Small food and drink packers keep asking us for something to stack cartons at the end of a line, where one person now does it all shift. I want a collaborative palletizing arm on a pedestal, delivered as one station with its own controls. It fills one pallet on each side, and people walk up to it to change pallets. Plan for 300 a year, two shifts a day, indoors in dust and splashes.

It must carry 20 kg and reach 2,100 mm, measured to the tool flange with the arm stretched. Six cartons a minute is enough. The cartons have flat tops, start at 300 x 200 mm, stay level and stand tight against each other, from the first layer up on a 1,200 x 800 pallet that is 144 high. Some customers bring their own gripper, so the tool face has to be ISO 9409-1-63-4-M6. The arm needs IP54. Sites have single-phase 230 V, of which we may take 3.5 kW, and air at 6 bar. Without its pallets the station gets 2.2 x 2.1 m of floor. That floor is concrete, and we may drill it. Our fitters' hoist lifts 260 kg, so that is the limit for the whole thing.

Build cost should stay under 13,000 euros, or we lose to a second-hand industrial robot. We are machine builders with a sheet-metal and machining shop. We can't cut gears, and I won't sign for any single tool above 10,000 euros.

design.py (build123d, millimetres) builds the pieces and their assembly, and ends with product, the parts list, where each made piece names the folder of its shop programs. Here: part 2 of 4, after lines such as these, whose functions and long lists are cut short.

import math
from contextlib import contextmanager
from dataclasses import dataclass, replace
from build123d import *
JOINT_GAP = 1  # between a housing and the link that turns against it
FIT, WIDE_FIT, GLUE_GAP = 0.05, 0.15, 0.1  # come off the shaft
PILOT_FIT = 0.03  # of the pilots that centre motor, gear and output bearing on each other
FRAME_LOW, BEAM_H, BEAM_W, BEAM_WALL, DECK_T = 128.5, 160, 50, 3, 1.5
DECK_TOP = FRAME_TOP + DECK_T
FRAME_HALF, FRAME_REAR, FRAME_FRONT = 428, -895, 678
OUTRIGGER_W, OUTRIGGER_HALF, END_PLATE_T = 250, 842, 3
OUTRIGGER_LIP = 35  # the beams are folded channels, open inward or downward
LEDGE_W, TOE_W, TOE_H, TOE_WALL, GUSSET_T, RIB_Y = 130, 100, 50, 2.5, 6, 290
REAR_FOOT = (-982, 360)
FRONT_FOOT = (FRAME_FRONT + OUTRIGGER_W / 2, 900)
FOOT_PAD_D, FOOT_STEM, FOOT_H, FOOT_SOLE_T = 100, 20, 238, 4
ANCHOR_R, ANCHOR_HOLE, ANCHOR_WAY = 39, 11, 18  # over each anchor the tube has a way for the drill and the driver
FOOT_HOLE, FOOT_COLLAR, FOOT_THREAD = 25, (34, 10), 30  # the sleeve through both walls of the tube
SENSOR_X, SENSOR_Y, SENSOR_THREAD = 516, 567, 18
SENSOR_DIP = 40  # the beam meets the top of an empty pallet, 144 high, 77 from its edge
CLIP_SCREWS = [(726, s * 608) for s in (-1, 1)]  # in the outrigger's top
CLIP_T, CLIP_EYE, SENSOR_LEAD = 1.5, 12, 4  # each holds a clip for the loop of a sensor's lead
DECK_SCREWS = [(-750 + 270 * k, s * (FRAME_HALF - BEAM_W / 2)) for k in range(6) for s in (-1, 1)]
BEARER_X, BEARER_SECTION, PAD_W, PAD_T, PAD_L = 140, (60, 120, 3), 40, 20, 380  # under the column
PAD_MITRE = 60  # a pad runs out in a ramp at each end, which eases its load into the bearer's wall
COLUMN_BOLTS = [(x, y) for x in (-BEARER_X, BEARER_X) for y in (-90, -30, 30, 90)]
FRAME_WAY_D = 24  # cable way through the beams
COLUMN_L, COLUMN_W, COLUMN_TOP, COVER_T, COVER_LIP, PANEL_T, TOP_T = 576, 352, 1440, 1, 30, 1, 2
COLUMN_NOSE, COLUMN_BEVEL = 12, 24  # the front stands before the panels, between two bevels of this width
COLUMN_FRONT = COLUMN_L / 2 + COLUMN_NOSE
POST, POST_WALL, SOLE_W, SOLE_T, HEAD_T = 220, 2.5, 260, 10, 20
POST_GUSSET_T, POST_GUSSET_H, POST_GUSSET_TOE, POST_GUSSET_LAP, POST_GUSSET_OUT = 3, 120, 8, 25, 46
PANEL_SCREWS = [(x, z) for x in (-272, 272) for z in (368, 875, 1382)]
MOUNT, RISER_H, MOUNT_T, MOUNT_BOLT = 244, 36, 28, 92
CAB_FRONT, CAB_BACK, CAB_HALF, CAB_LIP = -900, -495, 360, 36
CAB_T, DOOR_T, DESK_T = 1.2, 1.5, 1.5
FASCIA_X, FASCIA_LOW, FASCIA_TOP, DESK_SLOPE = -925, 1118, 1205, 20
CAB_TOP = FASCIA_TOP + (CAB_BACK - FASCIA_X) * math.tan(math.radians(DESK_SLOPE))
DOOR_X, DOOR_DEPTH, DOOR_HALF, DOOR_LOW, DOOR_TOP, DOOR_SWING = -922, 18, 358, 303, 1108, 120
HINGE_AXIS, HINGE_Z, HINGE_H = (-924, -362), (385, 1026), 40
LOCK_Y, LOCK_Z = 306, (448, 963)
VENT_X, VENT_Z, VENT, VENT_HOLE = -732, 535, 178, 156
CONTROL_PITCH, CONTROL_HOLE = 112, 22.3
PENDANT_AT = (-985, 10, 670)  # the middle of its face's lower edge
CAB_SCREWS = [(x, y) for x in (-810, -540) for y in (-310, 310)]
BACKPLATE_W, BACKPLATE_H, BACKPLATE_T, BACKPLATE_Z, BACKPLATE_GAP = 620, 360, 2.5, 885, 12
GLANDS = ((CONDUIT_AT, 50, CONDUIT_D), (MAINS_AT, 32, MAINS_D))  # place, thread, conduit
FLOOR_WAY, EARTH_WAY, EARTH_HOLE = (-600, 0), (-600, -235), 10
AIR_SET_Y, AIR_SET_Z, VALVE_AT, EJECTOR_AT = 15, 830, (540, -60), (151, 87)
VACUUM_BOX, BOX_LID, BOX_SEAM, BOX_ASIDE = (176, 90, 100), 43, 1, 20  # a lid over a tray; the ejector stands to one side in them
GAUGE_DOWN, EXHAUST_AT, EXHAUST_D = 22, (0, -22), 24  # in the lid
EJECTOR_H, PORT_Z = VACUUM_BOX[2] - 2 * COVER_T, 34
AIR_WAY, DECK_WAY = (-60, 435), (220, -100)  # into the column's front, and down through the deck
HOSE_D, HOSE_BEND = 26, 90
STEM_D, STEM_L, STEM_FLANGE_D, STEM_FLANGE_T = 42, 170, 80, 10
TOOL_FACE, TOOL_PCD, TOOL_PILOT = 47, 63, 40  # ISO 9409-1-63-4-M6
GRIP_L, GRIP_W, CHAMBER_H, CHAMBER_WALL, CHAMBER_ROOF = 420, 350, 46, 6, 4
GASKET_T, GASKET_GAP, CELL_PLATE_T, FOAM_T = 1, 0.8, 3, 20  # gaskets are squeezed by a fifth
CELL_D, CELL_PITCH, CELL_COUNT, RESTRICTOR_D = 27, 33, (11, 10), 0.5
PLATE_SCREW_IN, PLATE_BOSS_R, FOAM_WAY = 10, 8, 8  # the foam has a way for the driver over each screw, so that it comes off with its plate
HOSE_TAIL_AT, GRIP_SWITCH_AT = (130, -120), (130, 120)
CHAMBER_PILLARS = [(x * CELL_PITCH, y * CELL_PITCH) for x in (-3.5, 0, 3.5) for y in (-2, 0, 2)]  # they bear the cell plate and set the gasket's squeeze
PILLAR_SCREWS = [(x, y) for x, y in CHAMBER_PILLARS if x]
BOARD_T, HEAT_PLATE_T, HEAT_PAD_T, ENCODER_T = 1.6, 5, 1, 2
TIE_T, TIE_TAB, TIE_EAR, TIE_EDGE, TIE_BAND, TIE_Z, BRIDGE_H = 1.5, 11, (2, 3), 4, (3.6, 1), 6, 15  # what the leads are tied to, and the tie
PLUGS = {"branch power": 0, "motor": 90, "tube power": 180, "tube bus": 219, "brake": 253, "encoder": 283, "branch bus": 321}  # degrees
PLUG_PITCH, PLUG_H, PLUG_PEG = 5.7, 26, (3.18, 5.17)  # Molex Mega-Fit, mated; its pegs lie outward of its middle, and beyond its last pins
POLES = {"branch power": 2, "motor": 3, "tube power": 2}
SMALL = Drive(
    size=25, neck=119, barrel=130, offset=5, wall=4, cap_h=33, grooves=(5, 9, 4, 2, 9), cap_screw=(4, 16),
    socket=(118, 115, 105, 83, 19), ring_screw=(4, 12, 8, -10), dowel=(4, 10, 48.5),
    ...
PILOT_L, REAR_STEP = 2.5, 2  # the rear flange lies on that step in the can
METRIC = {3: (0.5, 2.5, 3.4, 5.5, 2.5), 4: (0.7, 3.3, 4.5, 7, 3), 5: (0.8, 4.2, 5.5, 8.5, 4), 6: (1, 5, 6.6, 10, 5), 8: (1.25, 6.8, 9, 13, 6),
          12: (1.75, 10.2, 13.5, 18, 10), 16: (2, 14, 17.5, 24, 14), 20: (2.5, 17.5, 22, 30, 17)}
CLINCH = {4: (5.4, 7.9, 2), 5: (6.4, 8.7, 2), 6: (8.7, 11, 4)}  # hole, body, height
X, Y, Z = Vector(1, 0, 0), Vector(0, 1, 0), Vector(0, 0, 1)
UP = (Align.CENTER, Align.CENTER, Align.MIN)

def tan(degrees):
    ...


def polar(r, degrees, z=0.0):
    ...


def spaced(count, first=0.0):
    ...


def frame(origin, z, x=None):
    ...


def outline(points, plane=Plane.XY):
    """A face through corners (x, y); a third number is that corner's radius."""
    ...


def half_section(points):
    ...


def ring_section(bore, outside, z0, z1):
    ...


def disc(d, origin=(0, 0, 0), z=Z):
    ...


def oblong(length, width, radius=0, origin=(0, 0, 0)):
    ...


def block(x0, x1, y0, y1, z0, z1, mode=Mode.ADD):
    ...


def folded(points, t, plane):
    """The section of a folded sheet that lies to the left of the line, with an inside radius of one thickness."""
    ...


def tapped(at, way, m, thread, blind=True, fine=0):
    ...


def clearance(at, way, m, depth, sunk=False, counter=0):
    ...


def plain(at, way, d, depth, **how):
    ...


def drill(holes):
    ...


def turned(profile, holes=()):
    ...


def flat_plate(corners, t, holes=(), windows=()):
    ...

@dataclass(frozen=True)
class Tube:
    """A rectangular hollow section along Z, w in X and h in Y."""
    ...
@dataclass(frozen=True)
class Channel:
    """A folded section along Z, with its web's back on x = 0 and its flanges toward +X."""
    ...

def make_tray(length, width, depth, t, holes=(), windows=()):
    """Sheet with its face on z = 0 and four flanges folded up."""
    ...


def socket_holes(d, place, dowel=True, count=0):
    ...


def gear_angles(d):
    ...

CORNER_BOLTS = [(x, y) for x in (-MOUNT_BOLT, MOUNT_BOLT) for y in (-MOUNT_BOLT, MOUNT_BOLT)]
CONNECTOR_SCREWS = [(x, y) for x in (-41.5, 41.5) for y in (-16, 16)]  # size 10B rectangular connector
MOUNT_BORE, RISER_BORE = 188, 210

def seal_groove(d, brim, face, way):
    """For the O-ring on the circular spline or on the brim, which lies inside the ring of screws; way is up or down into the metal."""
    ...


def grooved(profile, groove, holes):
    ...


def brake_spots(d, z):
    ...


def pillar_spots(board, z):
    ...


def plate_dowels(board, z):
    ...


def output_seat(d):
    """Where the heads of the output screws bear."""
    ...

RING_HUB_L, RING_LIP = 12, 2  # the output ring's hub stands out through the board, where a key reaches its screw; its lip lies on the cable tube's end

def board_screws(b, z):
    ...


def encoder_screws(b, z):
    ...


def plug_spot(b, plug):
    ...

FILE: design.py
def heat_windows(b):
    """For the output encoder ring, and for the pins of the plugs."""
    sizes = {**{plug: (poles * b.columns * PLUG_PITCH + 9, 13) for plug, poles in POLES.items()}, "branch bus": (15, 8), "tube bus": (15, 8)}
    out = {plug: 8 * (plug == "motor") for plug in sizes}  # that one opens to the rim
    return [disc(b.pilot)] + [Pos(plug_spot(b, plug)) * Rot(0, 0, PLUGS[plug]) * oblong(deep + 2 * out[plug], wide, 2, (out[plug], 0, 0)) for plug, (wide, deep) in sizes.items()]


def heat_plate_holes(b):
    """For the pillars, for the dowels, and for the screws of board and encoder."""
    t, m = HEAT_PLATE_T, b.pillar[1]
    return ([clearance(s, -Z, m, t, counter=m / 2 + 0.5) for s in pillar_spots(b, t)], [plain(s, -Z, b.dowel[0] + PILOT_FIT, t, reamed=True) for s in plate_dowels(b, t)],
            [tapped(s, -Z, 3, t, blind=False) for s in board_screws(b, t) + encoder_screws(b, t)])


def make_heat_plate(b):
    """It takes the bridge's heat through the pad, and passes it down the pillars to the motor can and the housing."""
    return flat_plate(disc(b.d), HEAT_PLATE_T, sum(heat_plate_holes(b), []), heat_windows(b))


def make_heat_pad(b):
    return flat_plate(disc(b.d), HEAT_PAD_T, [clearance(s, Z, 3, HEAT_PAD_T) for s in board_screws(b, 0)], heat_windows(b))


# Joint: the leads are tied to a tab at each end of the cable tube, so that they twist between two ties and not at their plugs, and again where they
# leave for the branch. In a tab's frame the leads run along Z on the side of +X


def lead_spot(b, side):
    """In the tie: the power leads lie on the tab, at the sides -1 and 1, and the bus cable on them, at 0."""
    power, bus = b.leads
    return Vector(power / 2 + (not side) * math.sqrt(bus * (bus + 2 * power)) / 2, side * power / 2, TIE_Z)


def bundle_middle(b):
    return 0.75 * b.leads[0]


def output_tie(d):
    return frame((0, bundle_middle(d.board), d.floor_z), -Z, -Y)


def bridge_tie(d):
    return frame((0, bundle_middle(d.board), d.board_z + BOARD_T + BRIDGE_H), Z, -Y)


def branch_tie(d):
    return Pos(d.tie_r, 0, d.brake_z)


def bracket_screws(b):
    reach, span = b.bracket
    return [Vector(-reach, s * span / 2) for s in (-1, 1)]


def bridge_screws(b):
    """Over the board's two screws beside the motor's plug."""
    return [Vector(bundle_middle(b) - s.Y, s.X) for s in board_screws(b, 0)[1::-1]]


def tie_plate_holes(spots):
    return [clearance(s + Z * TIE_T, -Z, 3, TIE_T) for s in spots]


def tie_plate(b, spots, notch=()):
    """A foot that widens to its two screws, and a tab whose ears keep the tie on."""
    neck, root, (x, y, _), (ear, high) = b.leads[0], -3 * TIE_T, spots[1], TIE_EAR
    half = [(root, neck), (x + TIE_EDGE, y + TIE_EDGE, 2), (x - TIE_EDGE, y + TIE_EDGE, 2), *notch]
    with BuildPart() as p:
        extrude(folded([(root, 0), (0, 0), (0, TIE_TAB)], TIE_T, Plane.XZ), neck, both=True)
        extrude(outline(half + [(p[0], -p[1], *p[2:]) for p in half[::-1]]), TIE_T)
        block(-TIE_T, 0, -neck - ear, neck + ear, TIE_TAB - high, TIE_TAB)
        drill(tie_plate_holes(spots))
    return p.part


def make_tie_bracket(b):
    return tie_plate(b, bracket_screws(b))


def make_tie_bridge(b):
    """It reaches over the board to the cable tube, and is notched round the motor's plug."""
    x, y, _ = bridge_screws(b)[1]
    return tie_plate(b, bridge_screws(b), [(x - TIE_EDGE, y - TIE_EDGE, 2), (bundle_middle(b) - b.plug_r[1] + 10, y - TIE_EDGE, 2)])


def make_lead_tie(b):
    """Round the tab and the three leads."""
    (width, t), (power, bus), side, middle = TIE_BAND, b.leads, lead_spot(b, 1), lead_spot(b, 0)
    slant = math.acos((power - bus) / (power + bus)) - math.atan2(side.Y, middle.X - side.X)
    with BuildPart() as p:
        for grow, mode in ((t, Mode.ADD), (0, Mode.SUBTRACT)):
            r, nose = power / 2 + grow, bus / 2 + grow
            half = [(-TIE_T - grow, side.Y + r), (side.X + r * math.tan(math.pi / 4 - slant / 2), side.Y + r, r)]
            extrude(outline(half + [(middle.X + nose / math.cos(slant), 0, nose)] + [(x, -y, *rest) for x, y, *rest in half[::-1]]), width / 2, both=True, mode=mode)
    return p.part


# Joint: bought parts. Bearings and the gears' outer diameters are a catalogue's; the other sizes are estimates


def outer_bolt_holes(d, z0, z1):
    return [clearance(polar(d.bolts[2] / 2, a, z0), Z, d.bolts[0], z1 - z0) for a in gear_angles(d)]


def race_groove(d, side):
    z, r, deep = (d.gear_z[1] + d.gear_z[2]) / 2, d.gear[1] / 2 + side * 0.05, d.size / 20
    return [(r, z - deep), (r + side * deep, z), (r, z + deep)]


def make_outer_race(d):
    """Its skirt centres the flexspline and the motor can."""
    _, z0, z1, face, _ = d.gear_z
    r, rim, skirt = d.gear[1] / 2 + 0.05, (d.gear[0] - d.bore_play) / 2, face + PILOT_L - 0.3
    return grooved([(r, z0), *race_groove(d, 1), (r, z1), (d.pilot / 2, z1), (d.pilot / 2, skirt, 0.3), (rim, skirt, 0.5), (rim, z0, 0.5)], seal_groove(d, True, z1, -1), outer_bolt_holes(d, z0, z1))


def inner_race_holes(d):
    """They are blind, so that no oil follows the threads."""
    m, z = d.bolts[0], d.gear_z[1]
    return [tapped(polar(d.bolts[3] / 2, a, z), Z, m, output_seat(d) + d.bolts[5] + 2 - z) for a in gear_angles(d)]


def make_inner_race(d):
    """Its rim centres the circular spline. The crossed rollers are drawn as one ridge"""
    z0, z1, r, pilot = d.gear_z[1], d.gear_z[2] - 1, d.gear[1] / 2 - 0.05, d.gear[2] / 2
    ridge = [(x - 0.1, z) for x, z in race_groove(d, 1)]
    bore = d.gear[3] / 2 + 1
    return grooved([(bore, z0), (pilot, z0), (pilot, z0 - PILOT_L, 0.3), (r, z0 - PILOT_L), *ridge, (r, z1), (bore, z1)], seal_groove(d, False, z0, 1), inner_race_holes(d))


def make_circular_spline(d):
    z0, z1 = d.gear_z[:2]
    holes = [clearance(polar(d.bolts[3] / 2, a, z0), Z, d.bolts[0], z1 - z0) for a in gear_angles(d)]
    return turned([(d.gear[3] / 2 + 0.1, z0), (d.gear[2] / 2 - 0.02, z0, 0.5), (d.gear[2] / 2 - 0.02, z1), (d.gear[3] / 2 + 0.1, z1)], holes)


def make_flexspline(d):
    mouth, _, brim, face, _ = d.gear_z
    r, rim, clamp = d.gear[3] / 2, (d.pilot - PILOT_FIT) / 2, d.gear[1] / 2 - 1
    return turned([(r - 1, mouth + 1), (r, mouth + 1), (r, face - 2), (clamp, face - 2), (clamp, brim), (rim, brim), (rim, face), (clamp, face), (clamp, face - 1), (r - 1, face - 1)], outer_bolt_holes(d, brim, face))


def keyed(d, profile):
    width, _, depth = d.key
    with BuildPart() as p:
        revolve(half_section(profile), Axis.Z)
        block(0, d.shaft[2] / 2 + width - depth + 0.2, -width / 2, width / 2, d.floor_z, d.hub_end, Mode.SUBTRACT)
    return p.part


def make_key(width, length):
    with BuildPart() as p:
        with BuildSketch():
            SlotOverall(length, width)
        extrude(amount=width)
    return p.part


def make_circlip(groove, t, width=0):
    with BuildPart() as p:
        revolve(ring_section(groove, groove + (2 * width or 5 * t), 0, t), Axis.Z)
        block(-groove, 0, -t, t, 0, t, Mode.SUBTRACT)
    return p.part


def make_wave_generator(d):
    """The cam with its thin ball bearing, and its hub, which lies between a shoulder and a circlip. The oval cam is drawn round"""
    z0, z1, bore, r, seat = d.gear_z[0] + 1, d.gear_z[1], d.shaft[2] / 2, d.gear[3] / 2 - 1.1, d.groove_z[1]
    return keyed(d, [(bore, seat), (bore + 7, seat), (bore + 7, z0), (r, z0, 0.5), (r, z1 - 1, 0.5), (0.8 * r, z1 - 1), (0.8 * r, z1 - 3), (bore + 6, z1 - 3), (bore + 6, z1 + 10), (bore, z1 + 10)])


def make_stator(d):
    outside, bore, iron, head = d.stator
    deep = (outside - bore) / 2 - 7
    with BuildPart() as p:
        revolve(ring_section(bore, outside, d.iron_z, d.iron_z + iron), Axis.Z)
        with Locations((0, 0, d.iron_z - head)), PolarLocations(bore / 2 + 1.5 + deep / 2, 12):
            Box(deep, 0.25 * bore, iron + 2 * head, align=UP)  # coils
    return p.part


def make_rotor(d):
    r, length = d.stator[1] / 2 - 0.6, d.stator[2] + 2
    with BuildPart() as p:
        revolve(ring_section(d.shaft[5], 2 * r, d.iron_z - 1, d.iron_z - 1 + length), Axis.Z)
        with Locations((0, 0, d.iron_z - 1)), PolarLocations(r, 14, start_angle=5):
            Box(d.size / 8, d.size / 20, length, align=UP, mode=Mode.SUBTRACT)  # between the magnets
    return p.part


def make_bearing_ring(d, inner):
    """With the balls drawn as one ridge on the inner ring"""
    bore, (_, outside, width) = d.shaft[3], d.bearing
    r, land = (bore + 0.32 * (outside - bore)) / 2 + 0.05 * (not inner), (bore if inner else outside) / 2
    return turned([(land, 0), (r, 0), (r, 0.3 * width), (r + 0.2 * width, width / 2), (r, 0.7 * width), (r, width), (land, width)])


def make_lip_seal(bore, outside, width):
    a, b = bore / 2, outside / 2 + 0.1  # DIN 3760 oversize
    return turned([(a, 0), (b, 0), (b, width), (b - 1.5, width), (b - 1.5, 1.5), (a + 1.5, 1.5), (a + 1.5, width - 1), (a, width - 1)])


def make_o_ring(bore, cord):
    with BuildPart() as p:
        Torus((bore + cord) / 2, cord / 2)
    return p.part


def brake_disc_z(d):
    return d.brake_z + d.brake[1] - 7


def make_brake_body(d):
    """Magnet, springs, armature and pressure plate."""
    r, bore, z, end = d.brake[0] / 2, d.shaft[2] / 2 + 6.5, brake_disc_z(d), d.brake_z + d.brake[1]
    slot = d.brake[3] / 2 - d.brake[4] + 0.5
    holes = [clearance(s, -Z, d.brake[4], d.brake[1]) for s in brake_spots(d, end)]
    return turned([(bore, d.brake_z), (r, d.brake_z), (r, end, 0.5), (bore, end), (bore, z + 4.1), (slot, z + 4.1), (slot, z - 0.1), (bore, z - 0.1)], holes)


def make_brake_disc(d):
    """Its hub lies between a shoulder and the encoder ring."""
    bore, z, r = d.shaft[2] / 2, brake_disc_z(d), d.brake[3] / 2 - d.brake[4]
    return keyed(d, [(bore, d.brake_z), (bore + 6, d.brake_z), (bore + 6, z), (r, z), (r, z + 4), (bore + 6, z + 4), (bore + 6, d.hub_end), (bore, d.hub_end)])


def encoder_holes(d):
    return [clearance(s, Z, 3, ENCODER_T) for s in encoder_screws(d.board, 0)]


def make_encoder_head(d):
    """It reads a ring on each side, each by two opposed sensors. Its rim centres it in the heat plate, and its bush carries the cable tube's far end."""
    r, rim, bush, t = d.board.encoder_r + 4, (d.board.pilot - PILOT_FIT) / 2, d.tube[0] / 2 + FIT, ENCODER_T
    return turned([(bush, 0, 0.3), (r, 0), (r, t), (rim, t), (rim, t + PILOT_L, 0.5), (rim - 2, t + PILOT_L), (rim - 2, t), (bush, t)], encoder_holes(d))


def ring_thread(bore, wall, length):
    """For the M3 set screw of an encoder ring."""
    return [plain((bore / 2 + wall, 0, length - 2.5), -X, 3, wall + 0.5, tap=3, thread=wall + 0.5)]


def make_encoder_ring(bore, wall, length, lip=0):
    """lip: the bore of one, beyond the hub."""
    with BuildPart() as p:
        revolve(ring_section(bore, bore + 2 * wall, 0, length), Axis.Z)
        revolve(ring_section(bore, bore + 12, 0, 2), Axis.Z)
        if lip:
            revolve(ring_section(lip, bore + 2 * wall, length, length + RING_LIP), Axis.Z)
        drill(ring_thread(bore, wall, length))
    return p.part


def make_pillar(m, across, length):
    """A hexagonal spacer: a stud at the foot, a tapped hole at the top."""
    with BuildPart() as p:
        extrude(hexagon(across), length)
        extrude(disc(m), -8)
        extrude(disc(m, (0, 0, length)), -2 * m - 1, mode=Mode.SUBTRACT)
    return p.part


# Tool flange and gripper

STEM_BOLTS = [polar(TOOL_PCD / 2, a) for a in spaced(4, 45)]
CHAMBER_BOLTS = [polar(TOOL_PCD / 2, a) for a in spaced(4)]
CHAMBER_BOSS = 18


def tool_flange_profile():
    outside, rebate, bore, ledge, _ = (v / 2 for v in SMALL.socket)
    floor, face = SMALL.floor_z, -TOOL_FACE
    return [(TOOL_PILOT / 2, face, 0.5), (STEM_FLANGE_D / 2, face, 0.5), (STEM_FLANGE_D / 2, face + 12), (47, face + 12, 1.5), (47, floor - 9), (outside, floor - 2), (outside, floor), (rebate, floor), (rebate, -JOINT_GAP),
            (bore, -JOINT_GAP, 0.5), (bore, floor), (TOOL_PILOT / 2, floor, 0.5)]


def tool_flange_holes():
    return [tapped(s - Z * TOOL_FACE, Z, 6, 12) for s in STEM_BOLTS] + [plain((TOOL_PCD / 2, 0, -TOOL_FACE), Z, 6, 10, blind=True, reamed=True)] + socket_holes(SMALL, Location())


def make_tool_flange():
    return turned(tool_flange_profile(), tool_flange_holes())


def stem_profile():
    """Z = 0 on the tool flange; each end has a pilot."""
    r, flange, pilot, t, foot = STEM_D / 2, STEM_FLANGE_D / 2, (TOOL_PILOT - FIT) / 2, STEM_FLANGE_T, -STEM_L
    return [(12, foot - 4), (pilot, foot - 4, 0.5), (pilot, foot), (flange, foot, 0.5), (flange, foot + t), (r, foot + t), (r, -t), (flange, -t), (flange, 0, 0.5), (pilot, 0), (pilot, 4, 0.5), (12, 4)]


def stem_holes():
    ways = [plain(s - Z * STEM_L, Z, 12, STEM_FLANGE_T) for s in STEM_BOLTS]  # for the upper screws and their driver
    return [clearance(s, -Z, 6, STEM_FLANGE_T) for s in STEM_BOLTS] + [plain((TOOL_PCD / 2, 0, 0), -Z, 6.1, STEM_FLANGE_T)] + ways + [
        tapped(s - Z * STEM_L, Z, 6, STEM_FLANGE_T, blind=False) for s in CHAMBER_BOLTS]


def make_stem():
    return turned(stem_profile(), stem_holes())


def plate_screws(inset=PLATE_SCREW_IN):
    x, y = GRIP_L / 2 - inset, GRIP_W / 2 - inset
    return [(k * CELL_PITCH, s * y) for k in (-4.5, -2.5, -0.5, 0.5, 2.5, 4.5) for s in (-1, 1)] + [(s * x, k * CELL_PITCH) for k in (-4, -2, 0, 2, 4) for s in (-1, 1)]


def chamber_pocket(z=0.0):
    """The room inside the wall, less the bosses for the cell plate's screws."""
    with BuildSketch(Plane.XY.offset(z)) as s:
        Rectangle(GRIP_L - 2 * CHAMBER_WALL, GRIP_W - 2 * CHAMBER_WALL)
        with Locations(*plate_screws(CHAMBER_WALL)):
            Circle(PLATE_BOSS_R, mode=Mode.SUBTRACT)
        fillet(s.vertices().filter_by(lambda v: min(GRIP_L / 2 - abs(v.X), GRIP_W / 2 - abs(v.Y)) < CHAMBER_WALL + 0.1), 9)
    return s.sketch.face()


def chamber_bosses():
    """Where, how wide, and how far under the top they end."""
    return [((0, 0), STEM_FLANGE_D, CHAMBER_BOSS), (HOSE_TAIL_AT, 44, CHAMBER_BOSS), (GRIP_SWITCH_AT, 22, CHAMBER_BOSS)] + [(s, 14, CHAMBER_H + GASKET_GAP) for s in CHAMBER_PILLARS]


def chamber_holes():
    ports = [tapped((*at, 0), -Z, m, CHAMBER_BOSS, blind=False, fine=fine) for at, m, fine in ((HOSE_TAIL_AT, 25, 1.5), (GRIP_SWITCH_AT, 8, 1))]
    return {"top": [clearance(s, -Z, 6, CHAMBER_BOSS) for s in CHAMBER_BOLTS] + ports,
            "under": [tapped((*s, -CHAMBER_H), Z, 3, 8.5) for s in plate_screws()] + [tapped((*s, -CHAMBER_H - GASKET_GAP), Z, 3, 9) for s in PILLAR_SCREWS]}


def make_chamber():
    with BuildPart() as p:
        extrude(oblong(GRIP_L, GRIP_W, 5), -CHAMBER_H)
        extrude(chamber_pocket(-CHAMBER_H), CHAMBER_H - CHAMBER_ROOF, mode=Mode.SUBTRACT)
        for at, d, deep in chamber_bosses():
            extrude(disc(d, (*at, 0)), -deep)
        extrude(disc(TOOL_PILOT), -5, mode=Mode.SUBTRACT)
        drill([h for side in chamber_holes().values() for h in side])
    return p.part


def cells():
    nx, ny = CELL_COUNT
    return [((i - (nx - 1) / 2) * CELL_PITCH, (j - (ny - 1) / 2) * CELL_PITCH) for i in range(nx) for j in range(ny)]


def cell_plate_holes():
    return [plain((*c, 0), Z, RESTRICTOR_D, CELL_PLATE_T) for c in cells()] + [clearance((*s, 0), Z, 3, CELL_PLATE_T, sunk=True) for s in plate_screws() + PILLAR_SCREWS]


def make_cell_plate():
    return flat_plate(oblong(GRIP_L, GRIP_W, 5), CELL_PLATE_T, cell_plate_holes())


def make_chamber_gasket():
    with BuildPart() as p:
        extrude(oblong(GRIP_L, GRIP_W, 5), GASKET_T)
        extrude(chamber_pocket(), GASKET_T, mode=Mode.SUBTRACT)
        drill([clearance((*s, 0), Z, 3, GASKET_T) for s in plate_screws()])
    return p.part


def foam_ways():
    return [plain((*s, 0), Z, FOAM_WAY, FOAM_T) for s in plate_screws() + PILLAR_SCREWS]


def make_foam():
    return flat_plate(oblong(GRIP_L, GRIP_W, 5), FOAM_T, [plain((*c, 0), Z, CELL_D, FOAM_T) for c in cells()] + foam_ways())


# Floor frame


def clinch_hole(at, way, m, t):
    return plain(at, way, CLINCH[m][0], t)


RAIL_L = FRAME_FRONT - FRAME_REAR - BEAM_W
LEDGE_HALF = FRAME_HALF - GUSSET_T
TOE_L = OUTRIGGER_W - 2 * GUSSET_T
BEARER_HALF = FRAME_HALF - BEAM_WALL
SIDE_RAIL = Channel(BEAM_H, BEAM_W, BEAM_WALL, RAIL_L, (  # both flanges are holed, so that one piece serves on either side
    plain((0, 0, SENSOR_X - FRAME_REAR - BEAM_W), X, SENSOR_THREAD + 0.5, BEAM_WALL),
    *[clinch_hole((BEAM_W / 2, math.copysign(BEAM_H / 2, y), x - FRAME_REAR - BEAM_W), Y * math.copysign(1, -y), 6, BEAM_WALL) for x, y in DECK_SCREWS]))
REAR_BEAM = Channel(BEAM_H, BEAM_W, BEAM_WALL, 2 * LEDGE_HALF)
BEARER = Tube(*BEARER_SECTION, 2 * BEARER_HALF, (plain((BEARER_SECTION[0] / 2, 0, BEARER_HALF), -X, FRAME_WAY_D, BEARER_SECTION[0]),))
OUTRIGGER = Channel(OUTRIGGER_W, BEAM_H, BEAM_WALL, 2 * OUTRIGGER_HALF, tuple(
    plain((BEAM_H / 2, OUTRIGGER_W / 2, OUTRIGGER_HALF + y), -Y, SENSOR_THREAD + 0.5 if y else FRAME_WAY_D, BEAM_WALL) for y in (-SENSOR_Y, 0, SENSOR_Y)) + tuple(
    clearance((0, FRONT_FOOT[0] - x, OUTRIGGER_HALF + y), X, 6, BEAM_WALL) for x, y in CLIP_SCREWS), OUTRIGGER_LIP)
FOOT_WAYS = ((-ANCHOR_R, ANCHOR_WAY), (0, FOOT_HOLE), (ANCHOR_R, ANCHOR_WAY))  # along the tube
LEDGE = Tube(LEDGE_W, TOE_H, TOE_WALL, 2 * LEDGE_HALF, tuple(
    plain((FRAME_REAR - LEDGE_W / 2 - REAR_FOOT[0], TOE_H / 2, LEDGE_HALF + y + along), -Y, d, TOE_H) for y in (-REAR_FOOT[1], REAR_FOOT[1]) for along, d in FOOT_WAYS))
TOE_Y = OUTRIGGER_HALF + END_PLATE_T + TOE_W / 2
TOE = Tube(TOE_W, TOE_H, TOE_WALL, TOE_L, tuple(plain((FRONT_FOOT[1] - TOE_Y, TOE_H / 2, TOE_L / 2 + along), -Y, d, TOE_H) for along, d in FOOT_WAYS))
VALVE_SCREWS = [(VALVE_AT[0] + x, VALVE_AT[1] + y) for x, y in ((0, -34), (0, 34))]


def make_diaphragm():
    """It stands in the outrigger, in line with a side rail's web."""
    x, y, corner = OUTRIGGER_W - BEAM_WALL - 0.5, BEAM_WALL + 0.5 - BEAM_H, 2 * BEAM_WALL
    return flat_plate([(BEAM_WALL, y, corner), (x, y, corner), (x, -BEAM_WALL, corner), (BEAM_WALL, -BEAM_WALL, corner)], BEAM_WALL, windows=[oblong(130, 70, 30, (OUTRIGGER_W / 2, -BEAM_H / 2, 0))])


def deck_holes():
    return [clearance((*s, DECK_T), -Z, 6, DECK_T) for s in DECK_SCREWS]


def make_deck():
    holes = deck_holes() + [clearance((*s, 0), Z, 16, DECK_T) for s in COLUMN_BOLTS] + [clinch_hole((*s, 0), Z, 6, DECK_T) for s in CAB_SCREWS + VALVE_SCREWS]
    holes.append(plain((*DECK_WAY, 0), Z, FRAME_WAY_D, DECK_T))
    windows = [oblong(200, 280, 20), oblong(250, 540, 20, (-675, 0, 0))]  # under column and cabinet
    return flat_plate(oblong(FRAME_FRONT - FRAME_REAR - 5, 2 * FRAME_HALF - 10, 0, ((FRAME_FRONT + FRAME_REAR + 5) / 2, 0, 0)), DECK_T, holes, windows)


def pad_holes():
    return [tapped((0, y, PAD_T), -Z, 16, PAD_T, blind=False) for x, y in COLUMN_BOLTS if x > 0]


def make_column_pad():
    low, high = PAD_L / 2, PAD_L / 2 - PAD_T * tan(PAD_MITRE)
    with BuildPart() as p:
        extrude(outline([(-low, 0), (low, 0), (high, PAD_T), (-high, PAD_T)], Plane.YZ), PAD_W / 2, both=True)
        drill(pad_holes())
    return p.part


def make_rear_gusset():
    """It closes the ledge and the rear beam too."""
    return flat_plate([(-LEDGE_W, 0), (BEAM_W, 0), (BEAM_W, BEAM_H), (0, BEAM_H), (-LEDGE_W, TOE_H)], GUSSET_T)


def make_rear_rib():
    return flat_plate([(6 - LEDGE_W, 0), (0, 0), (0, BEAM_H - TOE_H - 3), (6 - LEDGE_W, 3)], GUSSET_T)


def make_toe_gusset():
    return flat_plate([(0, 0), (TOE_W, 0), (TOE_W, TOE_H), (0, BEAM_H)], GUSSET_T)


def make_end_plate():
    return flat_plate(oblong(OUTRIGGER_W, BEAM_H, 2), END_PLATE_T)


def foot_sleeve_profile():
    (collar, t), r, bore = FOOT_COLLAR, (FOOT_HOLE - 0.3) / 2, FOOT_STEM / 2 + 0.5
    core = METRIC[FOOT_STEM][1] / 2
    return [(core, -t), (collar / 2, -t, 1), (collar / 2, 0), (r, 0), (r, TOE_H, 0.5), (bore, TOE_H), (bore, FOOT_THREAD - t), (core, FOOT_THREAD - t)]


def foot_sleeve_thread():
    return [tapped((0, 0, -FOOT_COLLAR[1]), Z, FOOT_STEM, FOOT_THREAD, blind=False)]


def make_foot_sleeve():
    return turned(foot_sleeve_profile(), foot_sleeve_thread())


def anchor_holes():
    return [plain(polar(ANCHOR_R, a), Z, ANCHOR_HOLE, 20) for a in spaced(2)]


def make_levelling_foot():
    r, stem = FOOT_PAD_D / 2, FOOT_STEM / 2
    with BuildPart() as p:
        revolve(half_section([(0, FOOT_SOLE_T), (r, FOOT_SOLE_T, 1), (r, 22), (16, 44), (stem, 44), (stem, FOOT_H, 1.5), (0, FOOT_H)]), Axis.Z)
        extrude(hexagon(27, 44), 12)
        with Locations((0, 0, 14)), PolarLocations(ANCHOR_R, 6):
            Cylinder(12, 30, align=UP, mode=Mode.SUBTRACT)  # flutes
        drill(anchor_holes())
    return p.part


def make_foot_sole():
    return flat_plate(disc(FOOT_PAD_D - 2), FOOT_SOLE_T, anchor_holes())


# Column

POST_HALF = Channel(POST, POST / 2, POST_WALL, COLUMN_TOP - HEAD_T - DECK_TOP - SOLE_T)
END_H = COLUMN_TOP - TOP_T - DECK_TOP
AIR_SET_SCREWS = [(AIR_SET_Y + y, AIR_SET_Z + 40) for y in (-72, 8)]
EJECTOR_SPAN, EJECTOR_FEED = 76, 132  # from its middle to a screw, and to where tube and lead come up
EJECTOR_SCREWS = [(EJECTOR_AT[0], EJECTOR_AT[1] + s * EJECTOR_SPAN) for s in (-1, 1)]
AIR_RISER = (EJECTOR_AT[0], EJECTOR_AT[1] - EJECTOR_FEED)


def make_column_sole():
    a, b, tongue = BEARER_X + 22, SOLE_W / 2, 20
    front, back = ([(a, -b, 5), (a, -tongue, 8), (end - COVER_T, -tongue), (end - COVER_T, tongue), (a, tongue, 8), (a, b, 5)] for end in (COLUMN_FRONT, COLUMN_L / 2))
    return flat_plate(front + [(-p[0], -p[1], *p[2:]) for p in back], SOLE_T, [clearance((*s, 0), Z, 16, SOLE_T) for s in COLUMN_BOLTS], [oblong(POST - 24, POST - 24, 20)])


def make_post_gusset():
    """It laps a side of the post, and carries that wall's load past the corner and out over the bearer."""
    lap, out, height = -POST_GUSSET_LAP, POST_GUSSET_OUT, POST_GUSSET_H
    return flat_plate([(lap, 0), (out, 0), (out, POST_GUSSET_TOE), (-2 * POST_WALL, height), (lap, height)], POST_GUSSET_T)


def head_holes():
    return [tapped((*s, HEAD_T), -Z, 16, HEAD_T, blind=False) for s in CORNER_BOLTS]


def make_column_head():
    return flat_plate(oblong(MOUNT, MOUNT, 5), HEAD_T, head_holes(), [disc(RISER_BORE)])


def end_corners(front):
    x, y = COLUMN_L / 2, COLUMN_W / 2 - COVER_T
    return [(x, -y), *[(COLUMN_FRONT, s * (y - COLUMN_BEVEL)) for s in (-1, 1) if front], (x, y)]


def make_column_top():
    corners = [(x, y, 2) for x, y in end_corners(True)] + [(-x, -y, 2) for x, y in end_corners(False)]
    holes = [clinch_hole((*s, 0), Z, 5, TOP_T) for s in EJECTOR_SCREWS] + [plain((*AIR_RISER, 0), Z, FRAME_WAY_D, TOP_T)]
    return flat_plate(corners, TOP_T, holes, [oblong(MOUNT + 0.2, MOUNT + 0.2, 5)])


def make_column_end(front):
    x, y = COLUMN_L / 2, COLUMN_W / 2 - COVER_T
    holes = [clinch_hole((sx, s * y, z - DECK_TOP), -s * Y, 5, COVER_T) for sx, z in PANEL_SCREWS if sx > 0 for s in (-1, 1)]
    if front:
        holes += [clinch_hole((COLUMN_FRONT, sy, z - DECK_TOP), -X, 5, COVER_T) for sy, z in AIR_SET_SCREWS] + [plain((COLUMN_FRONT, AIR_WAY[0], AIR_WAY[1] - DECK_TOP), -X, 30, COVER_T)]
    with BuildPart() as p:
        extrude(folded([(x - COVER_LIP, -y), *end_corners(front), (x - COVER_LIP, y)], COVER_T, Plane.XY), END_H)
        drill(holes)
    return p.part


def panel_holes():
    return [clearance((x, z - DECK_TOP, PANEL_T), -Z, 5, PANEL_T) for x, z in PANEL_SCREWS]


def make_column_panel():
    return flat_plate(oblong(COLUMN_L - 4, END_H, 2, (0, END_H / 2 + TOP_T, 0)), PANEL_T, panel_holes())


BOX_SCREWS = [(x, BOX_ASIDE) for x in (-30, 30)]
TRAY_WAYS = [(s, -BOX_ASIDE, COVER_T + PORT_Z, d) for s, d in ((-1, HOSE_D + 6), (1, 16))]  # end, place and size, for hose and air tube
LID_WAYS = [(1, -12, GAUGE_DOWN, 10)]  # for the gauge's lead


def box_ways(ways):
    return [plain((s * VACUUM_BOX[0] / 2, y, z), -s * X, d, COVER_T) for s, y, z, d in ways]


def vacuum_box_holes():
    return [clearance((*s, 0), Z, 4, COVER_T) for s in BOX_SCREWS]


def make_vacuum_box():
    """The lid, upside down, as it is folded; X along the ejector."""
    length, width, _ = VACUUM_BOX
    ways = box_ways(LID_WAYS) + [plain((0, -width / 2, GAUGE_DOWN), Y, CONTROL_HOLE, COVER_T), plain((*EXHAUST_AT, 0), Z, EXHAUST_D, COVER_T)]
    return make_tray(length, width, BOX_LID, COVER_T, vacuum_box_holes() + ways)


def make_vacuum_tray():
    """The ejector's feet clamp it to the column."""
    length, width, height = VACUUM_BOX
    holes = [clearance((s * EJECTOR_SPAN, -BOX_ASIDE, 0), Z, 5, COVER_T) for s in (-1, 1)]
    return make_tray(length, width, height - BOX_LID - BOX_SEAM, COVER_T, holes + box_ways(TRAY_WAYS))


# Cabinet

SILL_TOP, LINTEL_LOW = DECK_TOP + CAB_LIP, FASCIA_LOW - CAB_LIP

DESK = frame(((FASCIA_X + CAB_BACK) / 2, 0, (FASCIA_TOP + CAB_TOP) / 2), (-tan(DESK_SLOPE), 0, 1), -Y)
CONTROLS = [DESK * Pos(k * CONTROL_PITCH, 0, 0) for k in range(-2, 3)]
BACKPLATE = frame((CAB_BACK - BACKPLATE_GAP, 0, BACKPLATE_Z), -X, -Y)
BACKPLATE_SCREWS = [(x * (BACKPLATE_W / 2 - 15), y * (BACKPLATE_H / 2 - 15)) for x in (-1, 1) for y in (-1, 1)]
STANDOFF_D = 7.1
HINGES = [Pos(*HINGE_AXIS, z) for z in HINGE_Z]
DOOR = frame((DOOR_X, 0, (DOOR_LOW + DOOR_TOP) / 2), X, Y)
PENDANT = frame(PENDANT_AT, -X, -Y)
HOOK_Z, HOOK_T, HOOK_W, HOOK_TIP, HOOK_RISE = 190, 2.5, 60, -5, 12  # on the pendant
HOOK_SCREWS, HOOK_TOP = (282, 306), 316  # its strap runs up the door
HOOK_NOSE, HOOK_LEAD = 40, 12  # the width of its tip, and the pocket's spare height: the lead-in
DOOR_FACE = PENDANT_AT[0] - DOOR_X


def hinge_holes(on_door):
    return [clearance((-2, 20, z), X, 4, 4, sunk=True) if on_door else clearance((35, -2, z), Y, 4, 4, sunk=True) for z in (-13, 13)]


def behind(holes, depth, m, t):
    """The holes for the clinch nuts under a piece's screw holes."""
    return [clinch_hole(h.at + h.way * depth, h.way, m, t) for h in holes]


def side_nut_holes():
    return [h.moved(at) for at in HINGES for h in behind(hinge_holes(False), 4, 4, CAB_T)]


def make_cabinet_side(hinged):
    edge = CAB_FRONT + 2 * CAB_T
    wall = Plane.XZ.offset(CAB_HALF)
    with BuildPart() as p:
        extrude(outline([(edge, DECK_TOP), (CAB_BACK, DECK_TOP), (CAB_BACK, CAB_TOP), (FASCIA_X, FASCIA_TOP), (FASCIA_X, FASCIA_LOW), (edge, FASCIA_LOW)], wall), -CAB_T)
        extrude(folded([(CAB_FRONT, CAB_LIP - CAB_HALF), (CAB_FRONT, -CAB_HALF), (CAB_FRONT + 20, -CAB_HALF)], CAB_T, Plane.XY.offset(SILL_TOP + 0.5)), LINTEL_LOW - SILL_TOP - 1)
        extrude(wall * oblong(VENT_HOLE, VENT_HOLE, 1, (VENT_X, VENT_Z, 0)), -CAB_T, mode=Mode.SUBTRACT)
        if hinged:
            drill(side_nut_holes())
        else:
            mirror(about=Plane.XZ, mode=Mode.REPLACE)
    return p.part


FLOOR_WAYS = ((FLOOR_WAY, FRAME_WAY_D), (EARTH_WAY, EARTH_HOLE))


def cabinet_floor_holes():
    return [clearance((*s, DECK_TOP + CAB_T), -Z, 6, CAB_T) for s in CAB_SCREWS]


def make_cabinet_back():
    """Back wall, floor and sill."""
    holes = cabinet_floor_holes() + [plain((CAB_BACK, *at), -X, m, CAB_T) for at, m, _ in GLANDS]
    holes += [plain((*at, DECK_TOP), Z, d, CAB_T) for at, d in FLOOR_WAYS]
    holes += [plain((*s, -BACKPLATE_GAP), Z, STANDOFF_D, CAB_T).moved(BACKPLATE) for s in BACKPLATE_SCREWS]
    with BuildPart() as p:
        extrude(folded([(CAB_FRONT, SILL_TOP), (CAB_FRONT, DECK_TOP), (CAB_BACK, DECK_TOP), (CAB_BACK, CAB_TOP - 1.08 * DESK_T - CAB_T * tan(DESK_SLOPE))], CAB_T, Plane.XZ), CAB_HALF - CAB_T, both=True)
        drill(holes)
    return p.part


def make_cabinet_desk():
    with BuildPart() as p:
        extrude(folded([(CAB_BACK, CAB_TOP), (FASCIA_X, FASCIA_TOP), (FASCIA_X, FASCIA_LOW), (CAB_FRONT, FASCIA_LOW), (CAB_FRONT, LINTEL_LOW)], DESK_T, Plane.XZ), CAB_HALF - CAB_T, both=True)
        drill([plain((0, 0, 0), -Z, CONTROL_HOLE, DESK_T).moved(at) for at in CONTROLS])
    return p.part


def hook_holes():
    return [clearance((0, y, DOOR_FACE + HOOK_T), -Z, 5, HOOK_T) for y in HOOK_SCREWS]


def door_nut_holes():
    """In the product's frame: for the hinges, and for the hook."""
    return [h.moved(at) for at in HINGES for h in behind(hinge_holes(True), 4, 4, DOOR_T)], [h.moved(PENDANT) for h in behind(hook_holes(), HOOK_T, 5, DOOR_T)]


def make_door():
    # Its corners are welded shut and dressed before the coat; they are drawn open, as folded
    holes = sum(door_nut_holes(), [plain((DOOR_X, LOCK_Y, z), X, CONTROL_HOLE, DOOR_T) for z in LOCK_Z])
    return make_tray(2 * DOOR_HALF, DOOR_TOP - DOOR_LOW, DOOR_DEPTH, DOOR_T, [h.moved(DOOR.inverse()) for h in holes])


DOOR_SEAL_T = 6  # the door's edge squeezes it by a third


def make_door_seal():
    length, width = 2 * DOOR_HALF, DOOR_TOP - DOOR_LOW
    return flat_plate(oblong(length + 2, width + 10, 2), DOOR_SEAL_T, windows=[oblong(length - 30, width - 30, 5)])


def make_hook():
    """In the pendant's frame."""
    line = [(HOOK_Z + HOOK_RISE, HOOK_TIP), (HOOK_Z - HOOK_T, HOOK_TIP), (HOOK_Z - HOOK_T, DOOR_FACE), (HOOK_TOP, DOOR_FACE)]
    with BuildPart() as p:
        extrude(folded(line, HOOK_T, Plane.YZ), HOOK_W / 2, both=True)
        for s in (-1, 1):
            taper = [(s * HOOK_W / 2, HOOK_TIP - 27), (s * HOOK_NOSE / 2, HOOK_TIP - 12), (s * HOOK_NOSE / 2, 0), (s * HOOK_W / 2, 0)]
            extrude(outline(taper, Plane.XZ.offset(-HOOK_Z)), 2 * HOOK_RISE, both=True, mode=Mode.SUBTRACT)
        fillet(p.edges().filter_by(Axis.Z).filter_by_position(Axis.Y, HOOK_Z + HOOK_RISE - 1, HOOK_TOP + 1), 6)
        drill(hook_holes())
    return p.part


# What is screwed to the backplate: its middle, its size, and how far apart its screws stand
SUPPLY, CONTROLLER, RESISTOR = ((150, -70), (250, 170, 64), (266, 120)), ((-110, -70), (190, 150, 50), (206, 100)), ((-262, -70), (36, 150, 26), (0, 166))
PRECHARGE = ((268, 95), (24, 50, 16), (0, 66))
RAIL_Y, DIN_RAIL_L = 105, 480


def unit_screws(unit):
    (x, y), _, (a, b) = unit
    return sorted({(x + i * a / 2, y + j * b / 2) for i in (-1, 1) for j in (-1, 1)})


RAIL_SCREWS = [(x, RAIL_Y) for x in (15 - DIN_RAIL_L / 2, DIN_RAIL_L / 2 - 15)]


def backplate_holes():
    spots = RAIL_SCREWS + [s for unit in (SUPPLY, CONTROLLER, RESISTOR, PRECHARGE) for s in unit_screws(unit)]
    return [clearance((*s, BACKPLATE_T), -Z, 5, BACKPLATE_T) for s in BACKPLATE_SCREWS], [clinch_hole((*s, BACKPLATE_T), -Z, 4, BACKPLATE_T) for s in spots]


def make_backplate():
    return flat_plate(oblong(BACKPLATE_W, BACKPLATE_H, 5), BACKPLATE_T, sum(backplate_holes(), []))


# Bought: fasteners


def hexagon(across, z=0.0):
    return outline([tuple(polar(across / math.sqrt(3), a))[:2] for a in spaced(6)], Plane.XY.offset(z))


def make_screw(standard, m, length):
    r, tip = m / 2, min(0.12 * m, 0.6)
    head, key = METRIC[m][3] / 2, METRIC[m][4]
    if standard == "ISO4762":
        top, points = m, [(r, 0), (head, 0), (head, m, 0.1 * m)]
    elif standard == "ISO7380":
        top, key, head = 0.55 * m, 0.6 * m + 0.1, (0.95 if m < 6 else 0.875) * m
        points = [(r, 0), (head, 0), (head, 0.15 * top), (0.9 * head, 0.4 * top), (0.7 * head, 0.75 * top), (0.42 * head, top)]
    elif standard == "ISO10642":
        top, key, points = 0, 0.63 * m, [(r, -0.62 * m), (1.12 * m, 0)]
    else:
        top, key, points = 0, 0.5 * m, [(r, 0)]
    with BuildPart() as p:
        revolve(half_section([(0, -length), (r, -length, tip), *points, (0, top)]), Axis.Z)
        extrude(hexagon(key, top), -0.42 * m, mode=Mode.SUBTRACT)
    return p.part


def make_nut(m, across, height):
    return flat_plate(hexagon(across), height, windows=[disc(m)])


def make_clinch_nut(m):
    hole, body, height = CLINCH[m]
    return turned([(m / 2, -0.9), (hole / 2, -0.9), (hole / 2, 0), (body / 2, 0), (body / 2, height), (m / 2, height)])


def make_dowel(d, length):
    return turned([(0, 0), (d / 2, 0, d / 10), (d / 2, length, d / 10), (0, length)])


# Bought: the cabinet's fittings. What goes through a panel has the panel's face on z = 0 and an M22 neck.


def neck(length, r=11):
    return [(0, -length), (r, -length, 0.8), (r, 0)]


def make_push_button():
    return turned(neck(42) + [(17, 0), (17, 9, 1), (13, 9), (13, 13, 1.5), (0, 13)])


def make_stop_body():
    return turned(neck(42) + [(17, 0), (17, 7, 1), (9, 7), (9, 16), (0, 16)])


def make_stop_head():
    return turned([(0, 16), (13, 16), (21, 21), (21, 29), (14, 34), (0, 35)])


def make_main_switch():
    with BuildPart() as p:
        revolve(half_section(neck(14) + [(24, 0), (24, 14, 2), (0, 14)]), Axis.Z)
        extrude(oblong(64, 64, 6), 6)
        extrude(oblong(14, 50, 5), 48, taper=2)
    return p.part


def make_switch_body():
    with BuildPart() as p:
        extrude(oblong(48, 54, 3), -60)
        extrude(disc(22), -15, mode=Mode.SUBTRACT)
    return p.part


LOCK_L, TONGUE_T = CAB_FRONT + CAB_T - DOOR_X, 3


def make_lock_body():
    return turned([(5.1, 1 - LOCK_L), (11, 1 - LOCK_L, 0.8), (11, 0), (14, 0), (14, 5, 2), (5.1, 5)])


def make_lock_insert():
    with BuildPart() as p:
        revolve(half_section([(0, -LOCK_L), (8, -LOCK_L), (8, 0.9 - LOCK_L), (5, 0.9 - LOCK_L), (5, 5.1), (8, 5.1), (8, 7), (0, 7)]), Axis.Z)
        extrude(oblong(6, 6, 0, (0, 0, -LOCK_L)), 0.2 - TONGUE_T)
        extrude(oblong(4, 22, 1.5, (0, 0, 7)), 9)
        drill([plain((0, 0, -LOCK_L - TONGUE_T), Z, 4, 13)])
    return p.part


def make_lock_tongue():
    """Its bevelled edges draw the door onto its seal."""
    with BuildPart() as p:
        extrude(outline([(-10, 0), (10, 0), (10, 0.8), (4, TONGUE_T), (-4, TONGUE_T), (-10, 0.8)], Plane.YZ), 33, both=True)
        extrude(oblong(43, 20, 4, (11.5, 0, 0)), TONGUE_T, mode=Mode.INTERSECT)
        extrude(oblong(6.2, 6.2), TONGUE_T, mode=Mode.SUBTRACT)
    return p.part


def make_earth_stud():
    return turned([(0, 0), (5, 0), (5, 1), (3, 1), (3, 12, 0.6), (0, 12)])


def make_earth_lug():
    with BuildPart() as p:
        extrude(disc(12), 1)
        block(0, 20, -3, 3, 0, 1)
        block(9, 20, -3, 3, 1, 6)  # the crimp
        extrude(disc(6.4), 1, mode=Mode.SUBTRACT)
    return p.part


def make_fuse_holder():
    with BuildPart() as p:
        extrude(oblong(16, 40, 3), 22)
    return p.part


def make_hinge_leaf(on_door):
    half, knuckle = HINGE_H / 2, 11
    with BuildPart() as p:
        if on_door:
            Cylinder(5, 2 * knuckle)
            block(-2, 2, 0, 6, -knuckle, knuckle)
            block(-2, 2, 6, 32, -half, half)
            Cylinder(2.55, HINGE_H, mode=Mode.SUBTRACT)
        else:
            Cylinder(2.5, HINGE_H)
            block(6, 2 + 40, -2, 2, -half, half)
            for s in (-1, 1):
                extrude(disc(10, (0, 0, s * half)), s * (knuckle + 0.1 - half))
                block(0, 6, -2, 2, s * half, s * (knuckle + 0.1))
                with Locations(Rot(0, 0, DOOR_SWING)):  # the stop that the door's face meets
                    block(-6, -2.2, -1, 11, s * (half + 4), s * (knuckle + 0.1))
                    block(-6, 2, 7, 11, s * (half + 4), s * (half + 0.3))
        drill(hinge_holes(on_door))
    return p.part


def make_grille():
    """A louvred filter frame that snaps into the side."""
    sleeve = VENT_HOLE - 0.6
    with BuildPart() as p:
        extrude(oblong(VENT, VENT, 4), 9, taper=8)
        extrude(oblong(sleeve, sleeve, 2), -20)
        extrude(oblong(sleeve - 5, sleeve - 5, 2, (0, 0, 3)), -23, mode=Mode.SUBTRACT)
        with Locations((0, 0, 6)), GridLocations(1, 9.4, 1, 17):
            Box(VENT - 16, 3.5, 12, rotation=(35, 0, 0), mode=Mode.SUBTRACT)
        for s in (-1, 1):
            extrude(outline([(s * sleeve / 2, -CAB_T), (s * (VENT_HOLE / 2 + 0.5), -CAB_T), (s * sleeve / 2, -6)], Plane.XZ), 10, both=True)  # barbs
    return p.part


def make_fan():
    with BuildPart() as p:
        extrude(oblong(VENT_HOLE - 3, VENT_HOLE - 3, 8, (0, 0, -20)), -38)
        revolve(ring_section(56, 142, -58, -20), Axis.Z, mode=Mode.SUBTRACT)
        with Locations((0, 0, -39)), PolarLocations(49, 7):
            Box(48, 34, 2, rotation=(40, 0, 0))
    return p.part


GLAND_L = 34


def make_conduit_gland(m, conduit):
    with BuildPart() as p:
        revolve(half_section([(0, -14), (m / 2, -14, 1), (m / 2, 0), (m / 2 + 2, 0), (m / 2 + 2, GLAND_L, 3), (0, GLAND_L)]), Axis.Z)
        extrude(hexagon(m + 8), 9)
        extrude(disc(conduit + 0.2), GLAND_L, both=True, mode=Mode.SUBTRACT)
    return p.part


def make_grommet(hole, t):
    r = hole / 2
    return turned([(r - 2, -t - 2), (r + 1, -t - 2, 0.8), (r + 1, -t), (r, -t), (r, 0), (r + 3, 0), (r + 3, 2, 1), (r - 2, 2)])


def make_mains_plug():
    with BuildPart() as p:
        revolve(half_section([(0, 0), (22, 0, 2), (22, 30), (25, 30), (22, 92, 3), (0, 92)]), Axis.Z)
        extrude(oblong(54, 54, 20, (0, 0, 28)), 32)
    return p.part


def unit_holes(unit):
    return [clearance((*s, 2), -Z, 4, 2) for s in unit_screws(unit)]


def make_cased_unit(unit):
    """A finned case on a base with screw ears."""
    (x, y), (length, width, height), (a, b) = unit
    with BuildPart() as p:
        extrude(oblong(max(a + 14, length), max(b + 14, width), 2, (x, y, 0)), 2)
        extrude(oblong(length, width, 2, (x, y, 0)), height)
        with Locations((x, y, height)), GridLocations(12, 1, int(length / 12) - 1, 1):
            Box(5, width - 40, 6, mode=Mode.SUBTRACT)
        drill(unit_holes(unit))
    return p.part


def rail_holes():
    return [clearance((x, y, 1), -Z, 4, 1) for x, y in RAIL_SCREWS]


def make_din_rail():
    """EN 60715, 35 x 7.5."""
    half = [(13.5, 0), (13.5, 6.5), (17.5, 6.5), (17.5, 7.5), (12.5, 7.5), (12.5, 1)]
    with BuildPart() as p:
        extrude(outline([(RAIL_Y + y, z) for y, z in half] + [(RAIL_Y - y, z) for y, z in half[::-1]], Plane.YZ), DIN_RAIL_L / 2, both=True)
        drill(rail_holes())
    return p.part


def make_rail_unit(width, height, depth):
    """A housing that snaps on the 35 mm rail."""
    half = [(17.6, 7.5), (17.6, 6.5), (17, 6.5), (17.8, 3), (height / 2, 3), (height / 2, depth - 22), (22.5, depth - 22), (22.5, depth)]
    with BuildPart() as p:
        extrude(outline(half + [(-y, z) for y, z in half[::-1]], Plane.YZ), width / 2, both=True)
    return p.part


# Bought: the pendant. X runs to the right along its face, Y up, Z toward the user.

PENDANT_EDGE = [(-146, 0, 16), (128, 0, 22), (154, 140, 400), (118, 290, 16), (-8, 290, 16), (-44, 246, 30), (-146, 238, 16), (-146, 190, 10), (-112, 176, 30), (-112, 58, 30), (-146, 44, 10)]
PENDANT_FACE = [(-104, 10, 5), (114, 10, 10), (140, 140, 380), (106, 280, 8), (-2, 280, 8), (-38, 238, 20), (-104, 232, 5)]
BEZEL, SCREEN, PENDANT_STOP, PENDANT_KEY = (198, 210, (0, 124)), (138, 182, (6, 126)), (58, 256), (-6, 252)
SLEEVE_AT, SLEEVE_WAY, SLEEVE_L = Vector(-46, 8, -17), polar(1, 235), 54  # round its lead


def make_pendant_body():
    """The hook reaches into a pocket in its back, which lies on the door up to the stop button."""
    half = HOOK_W / 2 + 1
    with BuildPart() as p:
        extrude(outline(PENDANT_EDGE), -34)
        chamfer(p.edges().filter_by(Plane.XY), 4)
        extrude(oblong(216, 204, 25, (10, 132, -34)), DOOR_FACE + 34)
        block(-half - HOOK_LEAD, half + HOOK_LEAD, HOOK_Z - 70, HOOK_Z + 2, DOOR_FACE, -34, Mode.SUBTRACT)
        block(-half - HOOK_LEAD, half + HOOK_LEAD, HOOK_Z, HOOK_TOP, DOOR_FACE, DOOR_FACE + 2 * HOOK_T, Mode.SUBTRACT)
        block(-half, half, HOOK_Z - HOOK_RISE - HOOK_T - HOOK_LEAD, HOOK_Z, -34, HOOK_TIP + 1, Mode.SUBTRACT)
        block(-half, half, HOOK_Z, HOOK_Z + HOOK_RISE + 1, HOOK_TIP - 6, HOOK_TIP + 1, Mode.SUBTRACT)
        extrude(disc(22, SLEEVE_AT, SLEEVE_WAY), SLEEVE_L, taper=5)
    return p.part


def make_pendant_face():
    with BuildPart() as p:
        extrude(outline(PENDANT_FACE), 2)
        with Locations((116, 128, 2)), GridLocations(13, 20, 2, 6):
            Box(9, 14, 1, align=UP)  # jog keys
    return p.part


def make_pendant_bezel():
    with BuildPart() as p:
        extrude(oblong(*BEZEL[:2], 5, (*BEZEL[2], 2)), 2.5)
        extrude(oblong(*SCREEN[:2], 0, (*SCREEN[2], 2)), 2.5, mode=Mode.SUBTRACT)
    return p.part


def make_pendant_key():
    with BuildPart() as p:
        extrude(disc(26), 10)
        extrude(oblong(3, 18, 1), 30)
    return p.part


# Bought: air parts, sensors and connectors


def air_set_holes():
    return [clearance((y - AIR_SET_Y, z - AIR_SET_Z, 2), -Z, 5, 2) for y, z in AIR_SET_SCREWS]


REGULATOR_X, OILER_X, AIR_AXIS = -32, 40, 32


def make_air_set():
    """X along the air's way, Y up, Z off the column."""
    with BuildPart() as p:
        block(-82, 18, -20, 50, 0, 2)
        for x in (REGULATOR_X, OILER_X):
            block(x - 22, x + 22, -22, 22, 2 if x < 0 else 10, 54)
        extrude(disc(16, (-128, 0, AIR_AXIS), X), 218)
        extrude(disc(30, (REGULATOR_X, 0, 54)), 10)
        extrude(disc(16, (OILER_X, 22, AIR_AXIS), Y), 22)
        drill(air_set_holes())
    return p.part


def make_air_knob():
    return turned([(0, 0), (21, 0), (21, 26), (17, 30), (17, 62, 3), (0, 62)])


def make_air_bowl():
    return turned([(0, 0), (19, 0), (19, 62), (12, 76), (4, 76), (4, 90), (0, 90)])


def make_air_cock():
    with BuildPart() as p:
        extrude(oblong(30, 30, 5), 40)
        extrude(disc(16), 40, mode=Mode.SUBTRACT)
    return p.part


def valve_holes():
    return [clearance((x - VALVE_AT[0], y - VALVE_AT[1], 5), -Z, 6, 5) for x, y in VALVE_SCREWS]


def make_valve():
    with BuildPart() as p:
        extrude(oblong(70, 88, 6), 5)
        extrude(oblong(76, 46, 3), 80)
        for x in (-20, 20):
            extrude(disc(18, (x, 0, 80)), 20)
        drill(valve_holes())
    return p.part


def make_valve_coil():
    with BuildPart() as p:
        block(-118, -38, -20, 20, 20, 76)
        block(-112, -80, -15, 15, 76, 106)
    return p.part


GAUGE_PORT = (-53, 0, EJECTOR_H + COVER_T - GAUGE_DOWN)  # on the ejector's suction side


def ejector_holes():
    return [clearance((s * EJECTOR_SPAN, 0, 5), -Z, 5, 5) for s in (-1, 1)], [plain((x, 0, EJECTOR_H), -Z, 4, 12, tap=4, thread=12) for x, _ in BOX_SCREWS]


def make_ejector():
    with BuildPart() as p:
        extrude(oblong(166, 40, 4), 5)
        extrude(oblong(90, 40, 3), EJECTOR_H)
        extrude(disc(25, (-45, 0, PORT_Z), -X), 22)
        extrude(disc(14, (45, 0, PORT_Z), X), 14)
        extrude(disc(8, GAUGE_PORT, X), 8)
        drill(sum(ejector_holes(), []))
    return p.part


def make_vacuum_gauge():
    with BuildPart() as p:
        revolve(half_section(neck(20) + [(0, 0)]), Axis.Z)
        extrude(oblong(36, 36, 2), 8)
        extrude(oblong(26, 16, 1, (0, 4, 8)), -1, mode=Mode.SUBTRACT)
    return p.part


def make_pallet_sensor():
    """Its head is tipped toward +X."""
    with BuildPart() as p:
        revolve(half_section(neck(45, SENSOR_THREAD / 2) + [(13, 0), (13, 3, 1), (0, 3)]), Axis.Z)
        extrude(disc(11, (-3, 0, -1), X * tan(SENSOR_DIP) + Z), 10.5)
    return p.part


CLIP_LEAD = Vector(CLIP_EYE, 0, -CLIP_T - SENSOR_LEAD / 2)


def make_lead_clip():
    """It hangs under z = 0, with its eye along Y."""
    with BuildPart() as p:
        block(-7, CLIP_EYE, -6, 6, -CLIP_T, 0)
        extrude(disc(SENSOR_LEAD + 2 * CLIP_T, CLIP_LEAD, Y), 6, both=True)
        extrude(disc(SENSOR_LEAD, CLIP_LEAD, Y), 6, both=True, mode=Mode.SUBTRACT)
        drill([clearance((0, 0, 0), -Z, 6, CLIP_T)])
    return p.part


def make_lead_socket():
    return turned([(0, -8), (4, -8, 0.5), (4, 0), (7, 0), (7, 8), (5.5, 8), (5.5, 26, 1), (0, 26)])


def make_grip_switch():
    with BuildPart() as p:
        extrude(oblong(70, 40, 3), 16)
        extrude(disc(8), -12)
    return p.part


def make_hose_tail():
    with BuildPart() as p:
        extrude(hexagon(36), 12)
        revolve(half_section([(0, -14), (12.5, -14, 1), (12.5, 0), (15, 0), (15, 52, 1), (0, 52)]), Axis.Z)
        drill([plain((0, 0, -14), Z, 19, 66), plain((0, 0, 52), -Z, HOSE_D + 0.4, 34)])
    return p.part


def connector_holes():
    return [clearance((x, y, 4), -Z, 4, 4) for x, y in CONNECTOR_SCREWS]


def make_arm_socket():
    with BuildPart() as p:
        extrude(oblong(93, 43, 4), 4)
        extrude(oblong(73, 43, 5), 28)
        for s in (-1, 1):
            block(-30, 30, s * 21.5, s * 26, 14, 40)  # locking levers
        drill(connector_holes())
    return p.part


def make_arm_plug():
    with BuildPart() as p:
        extrude(oblong(73, 42.6, 5), 40)
        extrude(disc(42, (0, 0, 40)), 14)
    return p.part


def make_cable_tie(d):
    """Round a tube, and the hose that lies beside it at +X."""
    faces = []
    for grow in (1.4, 0):
        big, small, apart = d / 2 + grow, HOSE_D / 2 + 0.3 + grow, (d + HOSE_D) / 2 + 0.5
        a = math.degrees(math.acos((big - small) / apart))
        with BuildSketch() as s:
            Circle(big)
            add(disc(2 * small, (apart, 0, 0)))
            add(outline([tuple(v)[:2] for v in (polar(big, -a), polar(small, -a) + X * apart, polar(small, a) + X * apart, polar(big, a))]))
        faces.append(s.sketch)
    with BuildPart() as p:
        extrude(faces[0], 4, both=True)
        extrude(faces[1], 4, both=True, mode=Mode.SUBTRACT)
    return p.part


# The product: what each piece is, where its copies stand, what carries and joins them, and the order of assembly

PIECES, SHAPES, PLACES, BODIES, JOINS, STEPS, CABLES = {}, {}, {}, {"station": []}, [], [[]], []
JOINTS, DRIVES, COUPLES, STOPS, BRANCH_TIES, ARM_JOINTS = [], [], [], [], [], {}
STEEL, SHEET, ALLOY, CASTING = "mild steel S235", "steel DC01", "aluminium 6061-T6", "aluminium A356"
CASTING_TEMPER = "T6"  # the foundry solution treats and ages the sand castings before they are machined
BLACK, DARK, WHITE, SILVER, SATIN = "#141414 paint", "#222223 paint", "#ececec paint", "#d6d7d9 paint", "#19191a paint"


def made(name, material, finish, make, *sizes, folder="", **facts):
    if name not in PIECES:
        PIECES[name] = {"folder": (folder or name).lower().replace(" ", "_"), "material": material, "finish": finish, **facts}
        SHAPES[name] = make(*sizes)
    return name


def bought(name, sold_as, make, *sizes, **facts):
    if name not in PIECES:
        PIECES[name] = {"bought": sold_as, **facts}
        SHAPES[name] = make(*sizes)
    return name


def thread(male, d, pitch, z0, z1):
    return {"male": male, "d": d, "pitch": pitch, "from": [0, 0, z0], "to": [0, 0, z1]}


def threads(holes):
    return [{"male": False, "d": h.tap, "pitch": METRIC[h.tap][0], "from": h.at, "to": h.at + h.way * h.thread} for h in holes]
